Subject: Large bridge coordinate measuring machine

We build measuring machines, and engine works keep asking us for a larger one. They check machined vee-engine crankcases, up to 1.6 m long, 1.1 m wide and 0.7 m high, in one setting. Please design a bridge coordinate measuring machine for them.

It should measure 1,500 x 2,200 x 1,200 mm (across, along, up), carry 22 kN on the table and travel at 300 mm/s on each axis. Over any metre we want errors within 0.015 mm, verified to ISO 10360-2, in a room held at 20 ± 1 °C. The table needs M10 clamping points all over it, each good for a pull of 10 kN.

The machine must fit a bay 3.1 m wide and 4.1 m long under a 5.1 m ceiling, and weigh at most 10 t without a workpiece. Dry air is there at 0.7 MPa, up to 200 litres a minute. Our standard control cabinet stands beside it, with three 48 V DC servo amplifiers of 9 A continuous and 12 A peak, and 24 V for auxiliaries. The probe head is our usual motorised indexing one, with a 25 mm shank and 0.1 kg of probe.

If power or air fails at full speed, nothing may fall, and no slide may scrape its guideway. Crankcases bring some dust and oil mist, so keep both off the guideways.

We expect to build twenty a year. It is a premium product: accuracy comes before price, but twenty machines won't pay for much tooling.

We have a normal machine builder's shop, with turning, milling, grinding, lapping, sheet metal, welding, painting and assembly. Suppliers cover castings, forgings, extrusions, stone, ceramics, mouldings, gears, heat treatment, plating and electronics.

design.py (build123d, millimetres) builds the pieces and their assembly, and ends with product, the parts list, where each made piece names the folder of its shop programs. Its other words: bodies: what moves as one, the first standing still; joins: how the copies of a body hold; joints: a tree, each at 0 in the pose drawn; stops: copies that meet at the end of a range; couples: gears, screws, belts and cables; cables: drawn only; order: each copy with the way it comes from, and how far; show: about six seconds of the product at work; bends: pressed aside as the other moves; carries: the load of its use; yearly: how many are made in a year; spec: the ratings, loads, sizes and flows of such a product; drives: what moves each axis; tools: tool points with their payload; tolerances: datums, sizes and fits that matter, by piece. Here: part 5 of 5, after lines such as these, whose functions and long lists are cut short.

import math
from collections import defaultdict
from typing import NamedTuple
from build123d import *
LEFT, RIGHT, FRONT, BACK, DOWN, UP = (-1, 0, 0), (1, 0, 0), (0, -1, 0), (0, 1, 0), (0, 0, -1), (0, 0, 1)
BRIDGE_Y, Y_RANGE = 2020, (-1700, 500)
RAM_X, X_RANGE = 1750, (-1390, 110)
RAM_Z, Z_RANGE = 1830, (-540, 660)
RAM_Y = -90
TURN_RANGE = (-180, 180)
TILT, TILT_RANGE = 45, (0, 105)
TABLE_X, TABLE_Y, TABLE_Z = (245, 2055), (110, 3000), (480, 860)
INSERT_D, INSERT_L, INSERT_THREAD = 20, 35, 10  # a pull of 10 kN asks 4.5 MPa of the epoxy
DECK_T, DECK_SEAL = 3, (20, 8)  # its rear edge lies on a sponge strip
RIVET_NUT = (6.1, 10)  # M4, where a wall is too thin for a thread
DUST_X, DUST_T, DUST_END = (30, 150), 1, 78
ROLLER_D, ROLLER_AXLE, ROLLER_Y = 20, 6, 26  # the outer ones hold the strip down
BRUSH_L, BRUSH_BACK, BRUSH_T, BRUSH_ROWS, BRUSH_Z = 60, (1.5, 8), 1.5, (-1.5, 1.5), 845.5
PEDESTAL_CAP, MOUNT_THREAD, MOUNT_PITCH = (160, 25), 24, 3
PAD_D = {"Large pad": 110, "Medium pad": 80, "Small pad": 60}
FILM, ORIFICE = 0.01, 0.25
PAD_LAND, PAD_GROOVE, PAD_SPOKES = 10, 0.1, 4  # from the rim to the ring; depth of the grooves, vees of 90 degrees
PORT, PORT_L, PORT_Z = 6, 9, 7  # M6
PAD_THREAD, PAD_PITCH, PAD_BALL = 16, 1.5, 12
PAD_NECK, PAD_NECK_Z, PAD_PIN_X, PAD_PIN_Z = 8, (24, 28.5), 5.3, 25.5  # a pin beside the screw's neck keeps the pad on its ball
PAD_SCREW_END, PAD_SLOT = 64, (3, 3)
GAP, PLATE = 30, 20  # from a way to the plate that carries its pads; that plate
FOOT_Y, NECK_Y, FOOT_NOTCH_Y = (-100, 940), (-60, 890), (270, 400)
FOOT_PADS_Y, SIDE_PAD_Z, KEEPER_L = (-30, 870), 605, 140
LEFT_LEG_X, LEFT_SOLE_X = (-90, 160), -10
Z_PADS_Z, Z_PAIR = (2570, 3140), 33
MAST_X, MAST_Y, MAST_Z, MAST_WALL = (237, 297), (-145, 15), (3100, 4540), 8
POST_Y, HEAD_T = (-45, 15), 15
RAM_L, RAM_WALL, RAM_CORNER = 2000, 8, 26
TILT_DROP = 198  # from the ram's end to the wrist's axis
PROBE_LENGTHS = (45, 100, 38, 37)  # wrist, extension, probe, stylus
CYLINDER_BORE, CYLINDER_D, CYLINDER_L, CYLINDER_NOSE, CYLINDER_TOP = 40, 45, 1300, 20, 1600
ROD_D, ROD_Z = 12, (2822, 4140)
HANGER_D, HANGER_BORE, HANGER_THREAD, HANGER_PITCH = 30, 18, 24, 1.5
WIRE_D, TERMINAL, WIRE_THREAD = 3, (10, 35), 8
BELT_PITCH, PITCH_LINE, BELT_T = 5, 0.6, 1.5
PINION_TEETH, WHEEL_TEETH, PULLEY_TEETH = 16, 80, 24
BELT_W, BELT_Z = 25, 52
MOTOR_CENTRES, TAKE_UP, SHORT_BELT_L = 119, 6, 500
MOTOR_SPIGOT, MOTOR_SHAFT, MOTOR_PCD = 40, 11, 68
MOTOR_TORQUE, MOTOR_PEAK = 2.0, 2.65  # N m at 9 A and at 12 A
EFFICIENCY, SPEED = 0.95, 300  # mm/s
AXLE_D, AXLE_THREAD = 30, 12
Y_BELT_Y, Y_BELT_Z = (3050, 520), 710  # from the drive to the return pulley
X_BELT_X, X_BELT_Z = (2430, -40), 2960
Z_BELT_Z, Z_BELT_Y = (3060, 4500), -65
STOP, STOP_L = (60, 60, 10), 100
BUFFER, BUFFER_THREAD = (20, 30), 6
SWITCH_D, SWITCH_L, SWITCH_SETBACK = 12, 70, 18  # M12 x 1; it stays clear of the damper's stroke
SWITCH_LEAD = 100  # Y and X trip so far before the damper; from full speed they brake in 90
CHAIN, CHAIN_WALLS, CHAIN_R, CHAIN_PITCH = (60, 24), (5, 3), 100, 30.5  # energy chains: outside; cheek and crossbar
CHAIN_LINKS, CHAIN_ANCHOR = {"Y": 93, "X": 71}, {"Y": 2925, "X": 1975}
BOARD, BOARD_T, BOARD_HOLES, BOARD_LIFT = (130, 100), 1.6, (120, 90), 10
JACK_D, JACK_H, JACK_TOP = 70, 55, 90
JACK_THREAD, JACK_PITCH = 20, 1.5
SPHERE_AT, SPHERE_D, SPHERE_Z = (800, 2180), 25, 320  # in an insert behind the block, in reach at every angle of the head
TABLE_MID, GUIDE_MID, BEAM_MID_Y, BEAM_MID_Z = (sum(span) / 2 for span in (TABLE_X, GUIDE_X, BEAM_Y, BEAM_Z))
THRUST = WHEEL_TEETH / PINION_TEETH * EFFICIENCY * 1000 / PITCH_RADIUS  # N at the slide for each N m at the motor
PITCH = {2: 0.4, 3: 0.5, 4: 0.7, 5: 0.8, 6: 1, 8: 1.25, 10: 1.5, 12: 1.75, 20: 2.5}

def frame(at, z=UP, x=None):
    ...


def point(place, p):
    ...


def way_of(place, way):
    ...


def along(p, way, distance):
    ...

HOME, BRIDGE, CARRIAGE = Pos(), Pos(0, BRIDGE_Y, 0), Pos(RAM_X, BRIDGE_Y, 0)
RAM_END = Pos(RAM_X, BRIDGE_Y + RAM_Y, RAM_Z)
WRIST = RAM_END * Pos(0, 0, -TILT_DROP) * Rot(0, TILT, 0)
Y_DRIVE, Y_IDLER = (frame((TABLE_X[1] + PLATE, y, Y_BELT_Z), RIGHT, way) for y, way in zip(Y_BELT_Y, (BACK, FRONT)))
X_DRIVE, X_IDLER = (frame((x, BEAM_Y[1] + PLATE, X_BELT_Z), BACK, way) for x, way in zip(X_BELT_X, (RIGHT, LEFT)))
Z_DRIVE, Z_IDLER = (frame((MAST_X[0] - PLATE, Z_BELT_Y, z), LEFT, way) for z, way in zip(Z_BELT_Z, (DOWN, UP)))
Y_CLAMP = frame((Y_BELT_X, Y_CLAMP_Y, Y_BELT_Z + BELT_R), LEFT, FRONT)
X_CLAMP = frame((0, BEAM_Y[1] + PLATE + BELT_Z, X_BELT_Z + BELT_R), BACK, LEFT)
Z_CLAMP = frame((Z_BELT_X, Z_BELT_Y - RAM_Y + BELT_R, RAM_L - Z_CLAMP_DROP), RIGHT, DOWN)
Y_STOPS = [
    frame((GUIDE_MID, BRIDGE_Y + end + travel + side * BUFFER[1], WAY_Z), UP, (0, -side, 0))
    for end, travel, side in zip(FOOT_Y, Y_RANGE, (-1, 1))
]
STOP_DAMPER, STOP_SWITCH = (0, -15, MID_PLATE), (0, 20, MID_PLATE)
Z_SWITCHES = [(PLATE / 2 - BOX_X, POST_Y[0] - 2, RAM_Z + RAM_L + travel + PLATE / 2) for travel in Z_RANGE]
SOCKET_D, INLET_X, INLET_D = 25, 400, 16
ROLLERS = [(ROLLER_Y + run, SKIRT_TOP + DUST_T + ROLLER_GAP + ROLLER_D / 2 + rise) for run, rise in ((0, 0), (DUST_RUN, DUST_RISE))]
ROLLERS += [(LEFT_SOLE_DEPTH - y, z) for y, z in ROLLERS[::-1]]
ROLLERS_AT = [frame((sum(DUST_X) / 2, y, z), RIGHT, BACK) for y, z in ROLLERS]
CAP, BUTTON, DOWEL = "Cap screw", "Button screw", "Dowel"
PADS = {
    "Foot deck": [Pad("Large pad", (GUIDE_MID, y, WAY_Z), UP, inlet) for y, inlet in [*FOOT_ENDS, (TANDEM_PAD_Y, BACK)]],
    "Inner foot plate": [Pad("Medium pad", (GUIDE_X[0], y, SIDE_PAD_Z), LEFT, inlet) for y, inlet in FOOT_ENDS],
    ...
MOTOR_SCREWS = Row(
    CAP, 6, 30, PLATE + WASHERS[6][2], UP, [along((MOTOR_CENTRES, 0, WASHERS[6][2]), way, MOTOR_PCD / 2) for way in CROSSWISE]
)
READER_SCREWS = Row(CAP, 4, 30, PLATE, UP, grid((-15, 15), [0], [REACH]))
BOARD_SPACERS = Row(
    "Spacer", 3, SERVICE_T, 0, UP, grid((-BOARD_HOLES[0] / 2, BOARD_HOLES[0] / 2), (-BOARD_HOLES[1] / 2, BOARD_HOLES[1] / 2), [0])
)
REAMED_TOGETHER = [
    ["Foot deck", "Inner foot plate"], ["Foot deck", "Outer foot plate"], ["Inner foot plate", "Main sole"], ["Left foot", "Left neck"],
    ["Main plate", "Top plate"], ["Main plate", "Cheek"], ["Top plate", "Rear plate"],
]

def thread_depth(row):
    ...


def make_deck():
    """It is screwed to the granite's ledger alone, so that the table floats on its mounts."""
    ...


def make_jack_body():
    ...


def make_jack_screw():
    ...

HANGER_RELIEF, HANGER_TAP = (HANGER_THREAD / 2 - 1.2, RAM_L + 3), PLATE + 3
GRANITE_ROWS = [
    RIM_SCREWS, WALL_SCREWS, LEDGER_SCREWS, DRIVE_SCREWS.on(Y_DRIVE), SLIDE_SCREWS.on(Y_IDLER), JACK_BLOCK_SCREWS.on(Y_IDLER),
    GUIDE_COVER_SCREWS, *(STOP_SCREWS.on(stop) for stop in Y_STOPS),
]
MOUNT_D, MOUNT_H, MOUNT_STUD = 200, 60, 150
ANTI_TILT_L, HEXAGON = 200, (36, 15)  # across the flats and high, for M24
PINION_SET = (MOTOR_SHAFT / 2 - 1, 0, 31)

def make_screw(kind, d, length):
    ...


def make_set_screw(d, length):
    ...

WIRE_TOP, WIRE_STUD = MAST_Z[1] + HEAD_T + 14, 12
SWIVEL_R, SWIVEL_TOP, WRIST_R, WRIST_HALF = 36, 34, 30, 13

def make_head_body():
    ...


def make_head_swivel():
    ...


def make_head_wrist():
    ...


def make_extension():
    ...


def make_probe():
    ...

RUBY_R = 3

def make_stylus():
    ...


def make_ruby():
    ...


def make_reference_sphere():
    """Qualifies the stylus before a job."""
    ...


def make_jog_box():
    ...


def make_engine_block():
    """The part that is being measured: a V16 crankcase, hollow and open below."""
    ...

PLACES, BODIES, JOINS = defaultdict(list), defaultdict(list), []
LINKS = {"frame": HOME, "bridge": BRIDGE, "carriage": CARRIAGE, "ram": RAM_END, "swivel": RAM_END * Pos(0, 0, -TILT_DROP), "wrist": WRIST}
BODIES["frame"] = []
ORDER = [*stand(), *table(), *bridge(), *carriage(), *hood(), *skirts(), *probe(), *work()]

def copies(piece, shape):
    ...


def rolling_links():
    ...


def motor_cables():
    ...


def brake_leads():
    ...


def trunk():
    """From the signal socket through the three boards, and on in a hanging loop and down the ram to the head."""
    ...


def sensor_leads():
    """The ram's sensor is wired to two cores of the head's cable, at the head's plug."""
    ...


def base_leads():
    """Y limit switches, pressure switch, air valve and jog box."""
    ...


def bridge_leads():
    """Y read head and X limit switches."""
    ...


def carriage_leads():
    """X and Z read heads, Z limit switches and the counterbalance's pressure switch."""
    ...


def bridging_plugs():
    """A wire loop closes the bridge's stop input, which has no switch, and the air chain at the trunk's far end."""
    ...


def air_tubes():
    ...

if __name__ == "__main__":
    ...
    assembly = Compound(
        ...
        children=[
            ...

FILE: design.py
            *copies("Deck", make_deck()),  # Deck
            *copies("Head body", make_head_body()),  # Head body
            *copies("Head swivel", make_head_swivel()),  # Head swivel
            *copies("Head wrist", make_head_wrist()),  # Head wrist
            *copies("Extension", make_extension()),  # Extension
            *copies("Probe", make_probe()),  # Probe
            *copies("Stylus", make_stylus()),  # Stylus
            *copies("Ruby", make_ruby()),  # Ruby
            *copies("Reference sphere", make_reference_sphere()),  # Reference sphere
            *copies("Jack body", make_jack_body()),  # Jack body
            *copies("Jack screw", make_jack_screw()),  # Jack screw
            *copies("Engine block", make_engine_block()),  # Engine block
            *copies("Jog box", make_jog_box()),  # Jog box
            *copies("Button screw M4x6", make_screw(BUTTON, 4, 6)),  # Button screw M4x6
            *copies("Button screw M4x8", make_screw(BUTTON, 4, 8)),  # Button screw M4x8
            *copies("Button screw M4x10", make_screw(BUTTON, 4, 10)),  # Button screw M4x10
            *copies("Button screw M4x12", make_screw(BUTTON, 4, 12)),  # Button screw M4x12
            *copies("Button screw M4x16", make_screw(BUTTON, 4, 16)),  # Button screw M4x16
            *copies("Button screw M5x12", make_screw(BUTTON, 5, 12)),  # Button screw M5x12
            *copies("Button screw M6x12", make_screw(BUTTON, 6, 12)),  # Button screw M6x12
            *copies("Button screw M6x16", make_screw(BUTTON, 6, 16)),  # Button screw M6x16
            *copies("Cap screw M3x6", make_screw(CAP, 3, 6)),  # Cap screw M3x6
            *copies("Cap screw M4x8", make_screw(CAP, 4, 8)),  # Cap screw M4x8
            *copies("Cap screw M4x20", make_screw(CAP, 4, 20)),  # Cap screw M4x20
            *copies("Cap screw M4x25", make_screw(CAP, 4, 25)),  # Cap screw M4x25
            *copies("Cap screw M4x30", make_screw(CAP, 4, 30)),  # Cap screw M4x30
            *copies("Cap screw M5x12", make_screw(CAP, 5, 12)),  # Cap screw M5x12
            *copies("Cap screw M5x20", make_screw(CAP, 5, 20)),  # Cap screw M5x20
            *copies("Cap screw M6x16", make_screw(CAP, 6, 16)),  # Cap screw M6x16
            *copies("Cap screw M6x20", make_screw(CAP, 6, 20)),  # Cap screw M6x20
            *copies("Cap screw M6x25", make_screw(CAP, 6, 25)),  # Cap screw M6x25
            *copies("Cap screw M6x30", make_screw(CAP, 6, 30)),  # Cap screw M6x30
            *copies("Cap screw M6x55", make_screw(CAP, 6, 55)),  # Cap screw M6x55
            *copies("Cap screw M6x100", make_screw(CAP, 6, 100)),  # Cap screw M6x100
            *copies("Cap screw M6x120", make_screw(CAP, 6, 120)),  # Cap screw M6x120
            *copies("Cap screw M8x20", make_screw(CAP, 8, 20)),  # Cap screw M8x20
            *copies("Cap screw M8x30", make_screw(CAP, 8, 30)),  # Cap screw M8x30
            *copies("Cap screw M8x35", make_screw(CAP, 8, 35)),  # Cap screw M8x35
            *copies("Cap screw M8x160", make_screw(CAP, 8, 160)),  # Cap screw M8x160
            *copies("Cap screw M10x40", make_screw(CAP, 10, 40)),  # Cap screw M10x40
            *copies("Cap screw M12x30", make_screw(CAP, 12, 30)),  # Cap screw M12x30
            *copies("Cap screw M12x45", make_screw(CAP, 12, 45)),  # Cap screw M12x45
            *copies("Dowel 2x20", make_screw(DOWEL, 2, 20)),  # Dowel 2x20
            *copies("Dowel 8x24", make_screw(DOWEL, 8, 24)),  # Dowel 8x24
            *copies("Dowel 8x32", make_screw(DOWEL, 8, 32)),  # Dowel 8x32
            *copies("Set screw M4x8", make_set_screw(4, 8)),  # Set screw M4x8
            *copies("Set screw M8x25", make_set_screw(8, 25)),  # Set screw M8x25
        ]
    )

WHITE, BLACK, GREY = "#ece9e0 paint", "#15161a paint", "#8d9296 paint"
TUBE_STEEL, SHEET_STEEL, BAR_STEEL = "mild steel S235", "steel DC01", "steel C45"
ALUMINIUM, ALUMINIUM_SHEET, PROFILE = "aluminium 6061-T6", "aluminium 5052-H32", "aluminium 6063-T6"
MADE = [
    (TUBE_STEEL, BLACK, "Sill, Tie, Pedestal, Pedestal cap, Joint post, Sill post, Side rail, Short corner rail, Long corner rail, Y tray"),
    (TUBE_STEEL, BLACK, "Lug, Corner lug, Cover bracket"),
    (TUBE_STEEL, WHITE, "End rail"),
    (SHEET_STEEL, BLACK, "Front apron, Rear apron, Front panel, Service panel, Deck"),
    (SHEET_STEEL, WHITE, "Front left cap, Rear left cap, Front right cap, Rear right cap"),
    (SHEET_STEEL, WHITE, "Left cover, Right cover, Left panel, Right panel, Left dust clamp"),
    (PROFILE, WHITE, "Left rim, Way cap"),
    (PROFILE, BLACK, "Guide cover"),
    (PROFILE, "aluminium", "Ledger, X tray, Chain shelf, Cover post"),
    (ALUMINIUM, BLACK, "Way wall"),
    (ALUMINIUM, WHITE, "Main sole, Main leg cap, Left sole, Left leg cap, Left neck, Left riser, Right riser, Tray post"),
    (ALUMINIUM, WHITE, "Inner riser, Riser wall, Left beam seat, Right beam seat"),
    (ALUMINIUM, "#22261f anodised", "Beam, Ram, Ram nose, Head adapter"),
    (ALUMINIUM, "aluminium", "Foot deck, Inner foot plate, Outer foot plate, Keeper, Left foot"),
    (ALUMINIUM, "aluminium", "Main plate, Top plate, Rear plate, Bottom plate, Cheek, Front plate, Mast, Tower post, Tower head, Ram cap"),
    (ALUMINIUM, "aluminium", "Drive plate, Bearing housing, Idler slide, Idler pulley, Jack block"),
    (ALUMINIUM, "aluminium", "Clamp block, Clamp plate, Y spacer, Z spacer, Stop bracket, Cylinder hanger"),
    (ALUMINIUM_SHEET, WHITE, "Way cap end, Main leg front, Main leg rear, Left leg, Left leg wall, Tower front, Tower lid"),
    (ALUMINIUM_SHEET, WHITE, "Left hood end, Right hood end, Left front cap, Right front cap, Left rear cap, Right rear cap"),
    (ALUMINIUM_SHEET, WHITE, "Hood front, Hood top, Hood rear, Hood floor"),
    (ALUMINIUM_SHEET, BLACK, "Hood band, Corner band, Slot lip, Motor box, Tower rear"),
    ("rubber EPDM", "black rubber", "Main leg guard, Hood under guard, Hood corner guard, Left leg guard, Hood end guard"),
    ("phosphor bronze", "bronze", "Large pad, Medium pad, Small pad"),
    (BAR_STEEL, "blackened steel", "Pad screw, Drive shaft, Shaft sleeve, Shaft washer, Idler axle, Jack screw"),
    (BAR_STEEL, "#3f9cc4 paint", "Jack body"),
    ("stainless steel 303", "stainless steel", "Table insert"),
    (ALUMINIUM_SHEET, "aluminium", "Cable guard"),
    ("FR4", "green plastic", "Interface board"),
]


def thread(male, d, pitch, at, way, length):
    return {"male": male, "d": d, "pitch": pitch, "from": [round(v, 2) for v in at], "to": [round(v, 2) for v in along(at, way, length)]}


def threads_of(*rows):
    return [
        thread(False, row.d, PITCH[row.d], along(seat, row.way, -row.grip), row.way, -thread_depth(row))
        for row in rows
        for seat in row.seats
    ]


def bought(name, material, finish, grams=None, *threads, **more):
    return {
        "bought": name, "material": material, "finish": finish, **({"grams": round(grams)} if grams else {}),
        **({"threads": list(threads)} if threads else {}), **more,
    }


def pieces():
    listed = {
        name: {"folder": name.lower().replace(" ", "_"), "material": material, "finish": finish}
        for material, finish, names in MADE
        for name in names.split(", ")
    }
    for piece, pads in PADS.items():
        own = pads[: len(pads) // len(PLACES[piece])]
        listed[piece]["threads"] = [thread(False, PAD_THREAD, PAD_PITCH, along(pad.at, pad.normal, GAP), pad.normal, PLATE) for pad in own]
    listed["Pad screw"]["threads"] = [thread(True, PAD_THREAD, PAD_PITCH, (0, 0, PAD_NECK_Z[1]), UP, PAD_SCREW_END - PAD_NECK_Z[1])]
    listed["Ram cap"]["threads"] = [thread(False, HANGER_THREAD, HANGER_PITCH, (0, 0, RAM_L), UP, PLATE)]
    listed["Cylinder hanger"]["threads"] = [
        thread(True, HANGER_THREAD, HANGER_PITCH, (0, 0, HANGER_RELIEF[1]), UP, RAM_L + PLATE - HANGER_RELIEF[1]),
        thread(False, CYLINDER_NOSE, HANGER_PITCH, (0, 0, CYLINDER_TOP), UP, HANGER_TAP),
    ]
    listed["Idler axle"]["threads"] = [thread(True, AXLE_THREAD, PITCH[AXLE_THREAD], (0, 0, -3), DOWN, 15)]
    listed["Idler slide"]["threads"] = [thread(False, AXLE_THREAD, PITCH[AXLE_THREAD], (0, 0, 0), DOWN, PLATE)]
    listed["Jack screw"]["threads"] = [thread(True, JACK_THREAD, JACK_PITCH, (0, 0, 15), UP, JACK_TOP - 37)]
    listed["Jack body"]["threads"] = [thread(False, JACK_THREAD, JACK_PITCH, (0, 0, 0), UP, JACK_H)]
    listed["Pedestal cap"]["threads"] = [thread(False, MOUNT_THREAD, MOUNT_PITCH, (0, 0, 0), UP, PEDESTAL_CAP[1])]
    listed["Stop bracket"]["threads"] = [thread(False, SWITCH_D, 1, STOP_SWITCH, LEFT, STOP[2])]
    listed["Tower post"]["threads"] = [thread(False, SWITCH_D, 1, (x, POST_Y[0], z), BACK, POST_Y[1] - POST_Y[0]) for x, _, z in Z_SWITCHES]
    for name in PLACES:
        kind, _, size = name.rpartition(" ")
        if standard := {CAP: "ISO4762", BUTTON: "ISO7380", DOWEL: "ISO2338", "Set screw": "ISO4026"}.get(kind):
            listed[name] = {"bought": f"{standard} {size}"}
    servo = "DC servo motor 48 V 2 N m 9 A with tachometer and spring-applied brake 24 V 0.5 A"
    motor = servo + " 1.5 N m"  # 400 N stop the bridge from full speed in 80 mm, which its pads bear
    brake_motor = servo + " 4 N m"  # it holds over twice the ram's weight
    head = "motorised indexing probe head, 7.5 degree steps, 12 V motors for both axes and the lock, with angle and seat sensors, 14 poles"
    cylinder = "low-friction air cylinder 40 x 1250, single-acting, pulling"
    stylus = "stylus M2 with a ruby ball of 6"
    motor_threads = threads_of(MOTOR_SCREWS.on(Pos(-MOTOR_CENTRES, 0, 0)))
    m8 = lambda male, z: thread(male, 8, 1.25, (0, 0, z), UP, 5 if male else 7)
    wire_thread = lambda male, z, way, length: thread(male, WIRE_THREAD, PITCH[WIRE_THREAD], (0, 0, z), way, length)
    belt = lambda ends: bought(
        f"endless toothed belt 25 AT5, steel cord, {2 * abs(ends[0] - ends[1]) + PULLEY_TEETH * BELT_PITCH} long",
        "rubber",
        "#d9d2b0 plastic",
    )
    tape = lambda travel: bought(
        f"self-adhesive steel tape scale, 20 micron grating with a reference mark, {travel[1] - travel[0] + 80} long",
        "stainless steel 304",
        "gold",
    )
    links = lambda axis: bought(
        f"energy chain 50 x 18 inside, radius {CHAIN_R}, {CHAIN_LINKS[axis]} links, with its fixed end bracket", "PA6", "black plastic"
    )
    panel_socket = lambda poles: bought(
        f"keyed circular panel socket M25, {poles}", "brass C360", "nickel", 70, thread(True, SOCKET_D, 1.5, (0, 0, 0), DOWN, 28)
    )
    push_in = lambda kind: bought(
        f"push-in swivel {kind} M6 with sealing ring, for 4 tube", "brass C360", "brass", None, thread(True, PORT, 1, (0, 0, 0), LEFT, 5)
    )
    stud = thread(True, BUFFER_THREAD, 1, (0, 0, 0), DOWN, 10)
    return listed | {
        "Granite": bought(
            "granite table with lapped ways and bonded inserts, grade 00", "granite", "#15181a paint", 7410000, *threads_of(*GRANITE_ROWS)
        ),
        # A mount's steel cup holds an elastomer pad; both are drawn as one
        "Mount": bought(
            "elastomer levelling mount M24, 60 kN",
            "mild steel S235",
            "zinc steel",
            7500,
            thread(True, MOUNT_THREAD, MOUNT_PITCH, (0, 0, -MOUNT_H - HEXAGON[1]), DOWN, MOUNT_STUD),
        ),
        "Anti-tilt bolt": {"bought": f"ISO4017 M24x{ANTI_TILT_L}"},
        "Levelling nut": {"bought": "ISO4032 M24"},
        "Pad nut": {"bought": "ISO4035 M16x1.5"},
        "Switch nut": {"bought": "ISO4035 M12x1"},
        "Rod nut": {"bought": "ISO7040 M8"},
        "Lock nut": {"bought": "ISO10511 M4"},
        "Washer M4": {"bought": "ISO7089 M4", "finish": "blackened steel"},
        "Washer M6": {"bought": "ISO7089 M6"},
        "Washer M8": {"bought": "ISO7089 M8"},
        "Rivet nut": bought(
            "flush blind rivet nut M4", "mild steel S235", "zinc steel", None, thread(False, 4, PITCH[4], (0, 0, 0), DOWN, RIVET_NUT[1])
        ),
        "Y chain": links("Y"),
        "X chain": links("X"),
        "Chain end": bought("moving end bracket for an energy chain 50 x 18", "PA6", "black plastic"),
        "Cable gland": {"bought": "GLAND M12"},
        "Cable clip": bought("P-clip for a cable of 6", "PA6", "black plastic"),
        "Socket nut": bought("lock nut M25 x 1.5", "brass C360", "nickel", None, thread(False, SOCKET_D, 1.5, (0, 0, 0), UP, 5)),
        "Power socket": panel_socket("5 poles and earth, 20 A"),
        "Signal socket": panel_socket("50 poles, 2 A"),
        "Accessory socket": panel_socket("19 poles, 3 A"),
        "Air inlet": bought(
            "bulkhead air coupling M16 x 1.5 for 8 tube", "brass C360", "brass", 45, thread(True, INLET_D, 1.5, (0, 0, 0), DOWN, 28)
        ),
        "Air set": bought("air filter regulator 0.01 micron, 0.6 MPa, 300 l/min", "aluminium A380", GREY, 420),
        "Air valve": bought("2/2 solenoid air valve 24 V 4 W, closed without current", "aluminium A380", GREY, 190),
        "Air receiver": bought(
            "air receiver 2 litres, 1.6 MPa, with a non-return valve at its inlet", "stainless steel 304", "stainless steel"
        ),
        "Temperature sensor": bought("one-wire temperature sensor 5 V, calibrated to 0.1 K", "aluminium 6061-T6", "aluminium"),
        "Pressure switch": bought("in-line pressure switch 0.1 to 1 MPa, 24 V 2 A", "aluminium A380", GREY, 150),
        "Balance regulator": bought("relieving precision air regulator 0 to 0.8 MPa", "aluminium A380", GREY, 170),
        "Manifold": bought("push-in air manifold, 6 ports, with a blanking plug", "aluminium 6061-T6", "aluminium", 100),
        "Air tee": push_in("branch tee"),
        "Air elbow": push_in("elbow"),
        "Air jet": bought("sapphire jet 0.25 in a brass bush 2.5 x 2", "brass C360", "brass"),
        "Board spacer": bought(
            "hexagon spacer M3 x 10, male and female", "brass C360", "brass", None,
            thread(True, 3, 0.5, (0, 0, 0), DOWN, BOARD_SPACERS.length), thread(False, 3, 0.5, (0, 0, BOARD_LIFT), DOWN, 7),
        ),
        "Motor": bought(motor, "mild steel S235", BLACK, 4300, *motor_threads),
        "Motor rotor": bought(motor, "steel C45", "steel", 1500),
        "Brake motor": bought(brake_motor, "mild steel S235", BLACK, 4500, *motor_threads),
        "Brake motor rotor": bought(brake_motor, "steel C45", "steel", 1500),
        "Pinion": bought(
            "toothed pulley 16 AT5, bore 11, with flanges",
            "steel C45",
            "steel",
            None,
            thread(False, 4, 0.7, (MOTOR_SHAFT / 2, 0, PINION_SET[2]), RIGHT, 7.6),
        ),
        "Wheel": bought("toothed pulley 80 AT5, bore 16 with keyway", ALUMINIUM, "aluminium"),
        "Drive pulley": bought("toothed pulley 24 AT5, bore 16 with keyway and flanges", ALUMINIUM, "aluminium"),
        "Key": bought("parallel key DIN 6885 A 5 x 5 x 50", "steel C45", "steel"),
        "Reducer belt": bought(f"endless toothed belt 16 AT5, steel cord, {SHORT_BELT_L} long", "rubber", "#d9d2b0 plastic"),
        "Y belt": belt(Y_BELT_Y),
        "X belt": belt(X_BELT_X),
        "Z belt": belt(Z_BELT_Z),
        "Drive bearing inner": {"bought": "BEARING 6003"},
        "Drive bearing outer": {"bought": "BEARING 6003"},
        "Idler bearing inner": {"bought": "BEARING 6001"},
        "Idler bearing outer": {"bought": "BEARING 6001"},
        "Thick washer": bought("thick washer DIN 7349 M6", "mild steel S235", "zinc steel"),
        "Cover washer": bought("thick washer DIN 7349 M8", "mild steel S235", "zinc steel"),
        "Axle washer": bought("large washer DIN 9021 M5", "mild steel S235", "zinc steel"),
        "Buffer": bought("rubber buffer 20 x 30 with M6 stud", "rubber", "black rubber", None, stud),
        "Damper": bought("elastomer profile damper 34 x 30 with M6 screw, 43 J in 14 mm", "TPE", "black rubber", 20, stud),
        "Limit switch": bought(
            f"photoelectric limit switch M12 x 1, range set to {SWITCH_SETBACK + SWITCH_LEAD} mm (Z: 25), PNP, opening, 24 V 0.1 A",
            "brass C360",
            "nickel",
            35,
            thread(True, 12, 1, (0, 0, 0), DOWN, SWITCH_L),
        ),
        "Y scale": tape(Y_RANGE),
        "X scale": tape(X_RANGE),
        "Z scale": tape(Z_RANGE),
        "Read head": bought(
            "optical encoder read head 5 V 0.15 A, 0.5 micron, with reference pulse", "aluminium A380", "#c0281e paint", 45,
            *threads_of(READER_SCREWS),
        ),
        "Cylinder": bought(
            cylinder, ALUMINIUM, "aluminium", 1300, thread(True, CYLINDER_NOSE, HANGER_PITCH, (0, 0, CYLINDER_TOP), UP, PLATE)
        ),
        "Piston rod": bought(cylinder, "stainless steel 304", "stainless steel", 1250, wire_thread(False, ROD_Z[1], DOWN, WIRE_STUD + 3)),
        "Balance wire": bought(
            "wire rope 3, 7 x 19, 5 kN, with two swaged studs M8", "stainless steel 316", "stainless steel", None,
            wire_thread(True, ROD_Z[1], DOWN, WIRE_STUD), wire_thread(True, MAST_Z[1], UP, WIRE_TOP - MAST_Z[1]),
        ),
        "Left dust strip": bought(f"PU-coated flat belting {DUST_X[1] - DUST_X[0]} x {DUST_T}", "rubber", "#23241f rubber"),
        "Dust roller": bought("guide roller 20 x 124 on two ball bearings, bore 6", ALUMINIUM, "aluminium"),
        "Roller axle": bought(f"ground shaft {ROLLER_AXLE} h6, {LEFT_LEG_X[1] - LEFT_SOLE_X} long", "stainless steel 304", "stainless steel"),
        "Slot brush": bought(f"self-adhesive strip brush, {BRUSH_L} high, bristles 0.25", "PA6", "black plastic", flexible=True),
        "Deck seal": bought(f"self-adhesive EPDM sponge strip {DECK_SEAL[0]} x {DECK_SEAL[1]}", "foam", "black rubber"),
        "Head body": bought(head, ALUMINIUM, BLACK, 560),
        "Head swivel": bought(head, ALUMINIUM, BLACK, 260),
        "Head wrist": bought(head, ALUMINIUM, BLACK, 120, m8(False, -PROBE_LENGTHS[0])),
        "Extension": bought("probe extension M8, 100 long", ALUMINIUM, BLACK, 40, m8(True, 0), m8(False, -PROBE_LENGTHS[1])),
        "Probe": bought(
            "touch-trigger probe M8, five-way", "stainless steel 304", "stainless steel", 22, m8(True, 0),
            thread(False, 2, 0.4, (0, 0, -PROBE_LENGTHS[2]), UP, 5),
        ),
        "Stylus": bought(stylus, "stainless steel 304", "stainless steel", None, thread(True, 2, 0.4, (0, 0, 0), UP, 3)),
        "Ruby": bought(stylus, "glass", "#c0102e plastic"),
        "Reference sphere": bought(
            "reference sphere 25 on a post M10",
            "stainless steel 420",
            "stainless steel",
            None,
            thread(True, INSERT_THREAD, PITCH[INSERT_THREAD], (0, 0, 0), DOWN, 15),
        ),
        "Jog box": bought("jog box with joystick and emergency stop button, 24 V", "ABS", "black plastic", 750),
        "Engine block": bought("V16 engine block, the part being measured", "cast iron", "#6b5a2e paint", 1100000, prop=True),
    }


def slide(axis, on, moves, at, way, travel, **after):
    return {
        "name": axis, "type": "slide", "on": on, "moves": moves, "at": point(LINKS[moves], at), "axis": way, "range": travel, "after": after
    }


def hinge(name, on, place, **more):
    return {
        "name": name, "type": "hinge", "on": on, "moves": name, "at": point(LINKS[on], tuple(place.position)), "axis": way_of(place, UP),
        **more,
    }


AXES = [
    ("Y", "frame", Y_DRIVE, Y_IDLER, BRIDGE * Y_CLAMP, BACK),
    ("X", "bridge", X_DRIVE, X_IDLER, CARRIAGE * X_CLAMP, RIGHT),
    ("Z", "carriage", Z_DRIVE, Z_IDLER, RAM_END * Z_CLAMP, UP),
]
WHEELS, COUPLES = [], []
for k, (axis, on, at, far, grip, way) in enumerate(AXES, 1):
    WHEELS += [
        hinge(axis + " shaft", on, at * Pos(0, 0, BELT_Z)),
        hinge(axis + " rotor", on, at * Pos(MOTOR_CENTRES, 0, 0)),
        hinge(axis + " idler", on, far * Pos(0, 0, BELT_Z)),
    ]
    sense = math.copysign(1, Vector(way_of(at, UP)).cross(grip.position - (LINKS[on] * at).position).dot(Vector(way)))
    COUPLES += [
        {
            "follows": axis + " shaft",
            "drive": axis,
            "ratio": sense * 360 / (PULLEY_TEETH * BELT_PITCH),
            "between": [f"Drive pulley-{k}", f"Clamp block-{k}"],
            "belt": axis + " belt-1",
        },
        {"follows": axis + " rotor", "drive": axis + " shaft", "between": [f"Pinion-{k}", f"Wheel-{k}"], "belt": f"Reducer belt-{k}"},
        {
            "follows": axis + " idler",
            "drive": axis + " shaft",
            "between": [f"Idler pulley-{k}", f"Drive pulley-{k}"],
            "belt": axis + " belt-1",
        },
    ]
CLEAR_Z, AIR_PAD = 420, PADS["Foot deck"][0]
MOTORS = {"Y": ["Motor-1", "Motor rotor-1"], "X": ["Motor-2", "Motor rotor-2"], "Z": ["Brake motor-1", "Brake motor rotor-1"]}

product = {
    "name": "Bridge coordinate measuring machine",
    "yearly": 20,
    "pieces": pieces(),
    "bodies": BODIES,
    "joins": JOINS,
    "tolerances": {"together": REAMED_TOGETHER},
    "joints": [
        slide("Y", "frame", "bridge", (GUIDE_MID, sum(FOOT_Y) / 2, SIDE_PAD_Z), BACK, Y_RANGE, Z=CLEAR_Z),
        slide("X", "bridge", "carriage", (0, BEAM_MID_Y, BEAM_MID_Z), RIGHT, X_RANGE, Z=CLEAR_Z),
        slide("Z", "carriage", "ram", (0, 0, sum(Z_PADS_Z) / 2 - RAM_Z), UP, Z_RANGE, Y=Y_RANGE[1] - 50),
        # The head's two axes rest only in steps of 7.5 degrees, locked in their seats
        hinge("swivel", "ram", Pos(0, 0, SWIVEL_TOP - TILT_DROP), range=TURN_RANGE),
        hinge("wrist", "swivel", frame((0, 0, 0), BACK), range=[end - TILT for end in TILT_RANGE]),
        *WHEELS,
        *(hinge(f"dust roller {k}", "bridge", at) for k, at in enumerate(ROLLERS_AT, 1)),
    ],
    "couples": COUPLES,
    "bends": [
        *(["Left dust strip-1", other] for other in ("Left neck-1", "Left sole-1", *(f"Dust roller-{k + 1}" for k in range(len(ROLLERS))))),
        ["Slot brush-1", "Inner foot plate-1"],
        *(["Slot brush-2", other] for other in ("Outer foot plate-1", "Cable guard-1")),
    ],
    "stops": [
        {"joint": axis, "at": end, "between": [piece, f"{kind}-{k}"]}
        for axis, travel, piece, kind, ks in (
            ("Y", Y_RANGE, "Foot deck-1", "Damper", (1, 2)),
            ("X", X_RANGE, "Top plate-1", "Damper", (3, 4)),
            ("Z", Z_RANGE, "Ram cap-1", "Buffer", (1, 3)),
        )
        for end, k in zip(travel, ks)
    ],
    "drives": [
        *(
            {
                "joint": axis, "by": by, "rated": round(MOTOR_TORQUE * THRUST, -1) - 10, "peak": round(MOTOR_PEAK * THRUST, -1) - 10,
                "speed": SPEED, "brake": True,
            }
            for axis, by in MOTORS.items()
        ),
        {"joint": "swivel", "by": ["Head body-1", "Head swivel-1"], "rated": 0.45, "peak": 0.6, "speed": 45, "brake": True},
        {"joint": "wrist", "by": ["Head swivel-1", "Head wrist-1"], "rated": 0.45, "peak": 0.6, "speed": 45, "brake": True},
    ],
    "tools": [{"on": "Ruby-1", "at": point(WRIST, (0, 0, RUBY_R - sum(PROBE_LENGTHS))), "payload_kg": 0.1}],
    # Supply rails, all from the control cabinet through the sockets of the service panel. The cabinet has the mains and the fuses;
    # the machine has only extra-low voltage.
    #   48 V, 9 A rated and 12 A peak: a servo amplifier, a socket and a black cable (2 x 1.5 mm2, earth and a tachometer pair) for
    #     each of the Y, X and Z motors.
    #   24 V, 1 A: through the signal socket and the grey trunk of 50 cores, from the base's board to the bridge's and the carriage's.
    #     Each board has its own fuse, behind which lie its limit switches, its converter and, on the base, the air valve.
    #   24 V, 1.5 A, switched by the safety relay: through two cores of the trunk and a second fuse on each board to the Y, X and Z brake.
    #   5 V, 0.5 A: from each board's converter to the Y read head (bridge board) and the X and Z read heads (carriage board). Each
    #     sends three pairs down the trunk to the controller's counters: A, B and the reference pulse.
    #   12 V, 1 A: the head's controller has 14 cores through the trunk, the carriage board and the cable inside the ram: the motors
    #     for turn, tilt and lock, both angle sensors with their reference, the seated and overload contacts, and the probe.
    #   One-wire bus: the temperatures of granite, beam, ram and, by a socket of its own, the part; the controller corrects the scales.
    # Emergency stop: the button's two contacts go by the jog box's own socket straight to the cabinet's two-channel safety relay, and
    #   pass no board. That relay opens the amplifiers' contactor and lets all three brakes fall in. Nothing overrides it.
    # Air chain: the pressure switches of the bearings (base board) and of the counterbalance (carriage board) lie in series, and
    #   trip the same relay.
    # Limits: each of the six switches has a core of its own to its amplifier and the controller. Once it trips, the amplifier brakes
    #   and allows 20 mm/s toward that end, and the controller drops the brakes if the tachometer shows more. Backing off needs no
    #   override. To home, a slide creeps to its switch and on to the scale's reference mark, which sets the soft limits and the error map.
    #   The three boards are alike, so some of their sockets stay empty.
    # Air, 0.6 MPa, 60 l/min and 100 more while the ram rises: inlet, filter regulator, valve, pressure switch, non-return valve and
    #   receiver, foot manifold (eleven Y pads), carriage manifold (nine X and ten Z pads), balance regulator, its pressure switch,
    #   cylinder. When power or air fails, the brakes stop the slides in 0.6 s and the receiver keeps the pads afloat for 6 s.
    "cables": [
        *motor_cables(), *brake_leads(), *trunk(), *sensor_leads(), *base_leads(), *bridge_leads(), *carriage_leads(), *bridging_plugs(),
        *air_tubes(), *rolling_links(),
    ],
    "order": ORDER,
    "show": [
        {"move": {"Z": CLEAR_Z, "wrist": -TILT}, "seconds": 0.9},
        {"move": {"Y": -1140, "X": -800}, "seconds": 1.3},
        {"move": {"Z": 99}, "seconds": 0.6},
        {"move": {"Z": CLEAR_Z}, "seconds": 0.5},
        {"move": {"Y": 480, "X": -695, "swivel": 90, "wrist": 90 - TILT}, "seconds": 1.5},
        {"move": {"Z": -350}, "seconds": 0.8},
        {"move": {"Y": 405}, "seconds": 0.4},
        {"move": {"Y": 480, "Z": CLEAR_Z}, "seconds": 0.8},
        {"move": {"Y": SPHERE_AT[1] - BRIDGE_Y - RAM_Y, "X": SPHERE_AT[0] - RAM_X, "wrist": -TILT}, "seconds": 0.6},
        {"move": {"Z": TABLE_Z[1] + SPHERE_Z + SPHERE_D / 2 + sum(PROBE_LENGTHS) + TILT_DROP - RAM_Z}, "seconds": 0.6},
        {"move": {"Z": CLEAR_Z}, "seconds": 0.5},
        {"move": {"Y": 0, "X": 0, "swivel": 0, "wrist": 0}, "seconds": 0.9},
        {"move": {"Z": 0}, "seconds": 0.6},
    ],
    "carries": [{"on": ["Granite-1"], "newtons": 22000}],
    "spec": {
        "grams": 8300000 + 1100000,
        "volts": 48,
        "loads": [{"on": "Stop bracket-1", "newtons": 4300, "way": FRONT, "at": point(Y_STOPS[0], STOP_DAMPER)}],  # the bridge at full speed
        "flows": [
            {
                "of": "air",
                "bar": 6,
                "in": point(BRIDGE, along(along(AIR_PAD.at, UP, PORT_Z), AIR_PAD.inlet, PAD_D[AIR_PAD.size] / 2 - 1)),
                "out": point(BRIDGE, along(AIR_PAD.at, UP, PAD_GROOVE + 0.5)),
                "bore": ORIFICE,
            }
        ],
    },
}
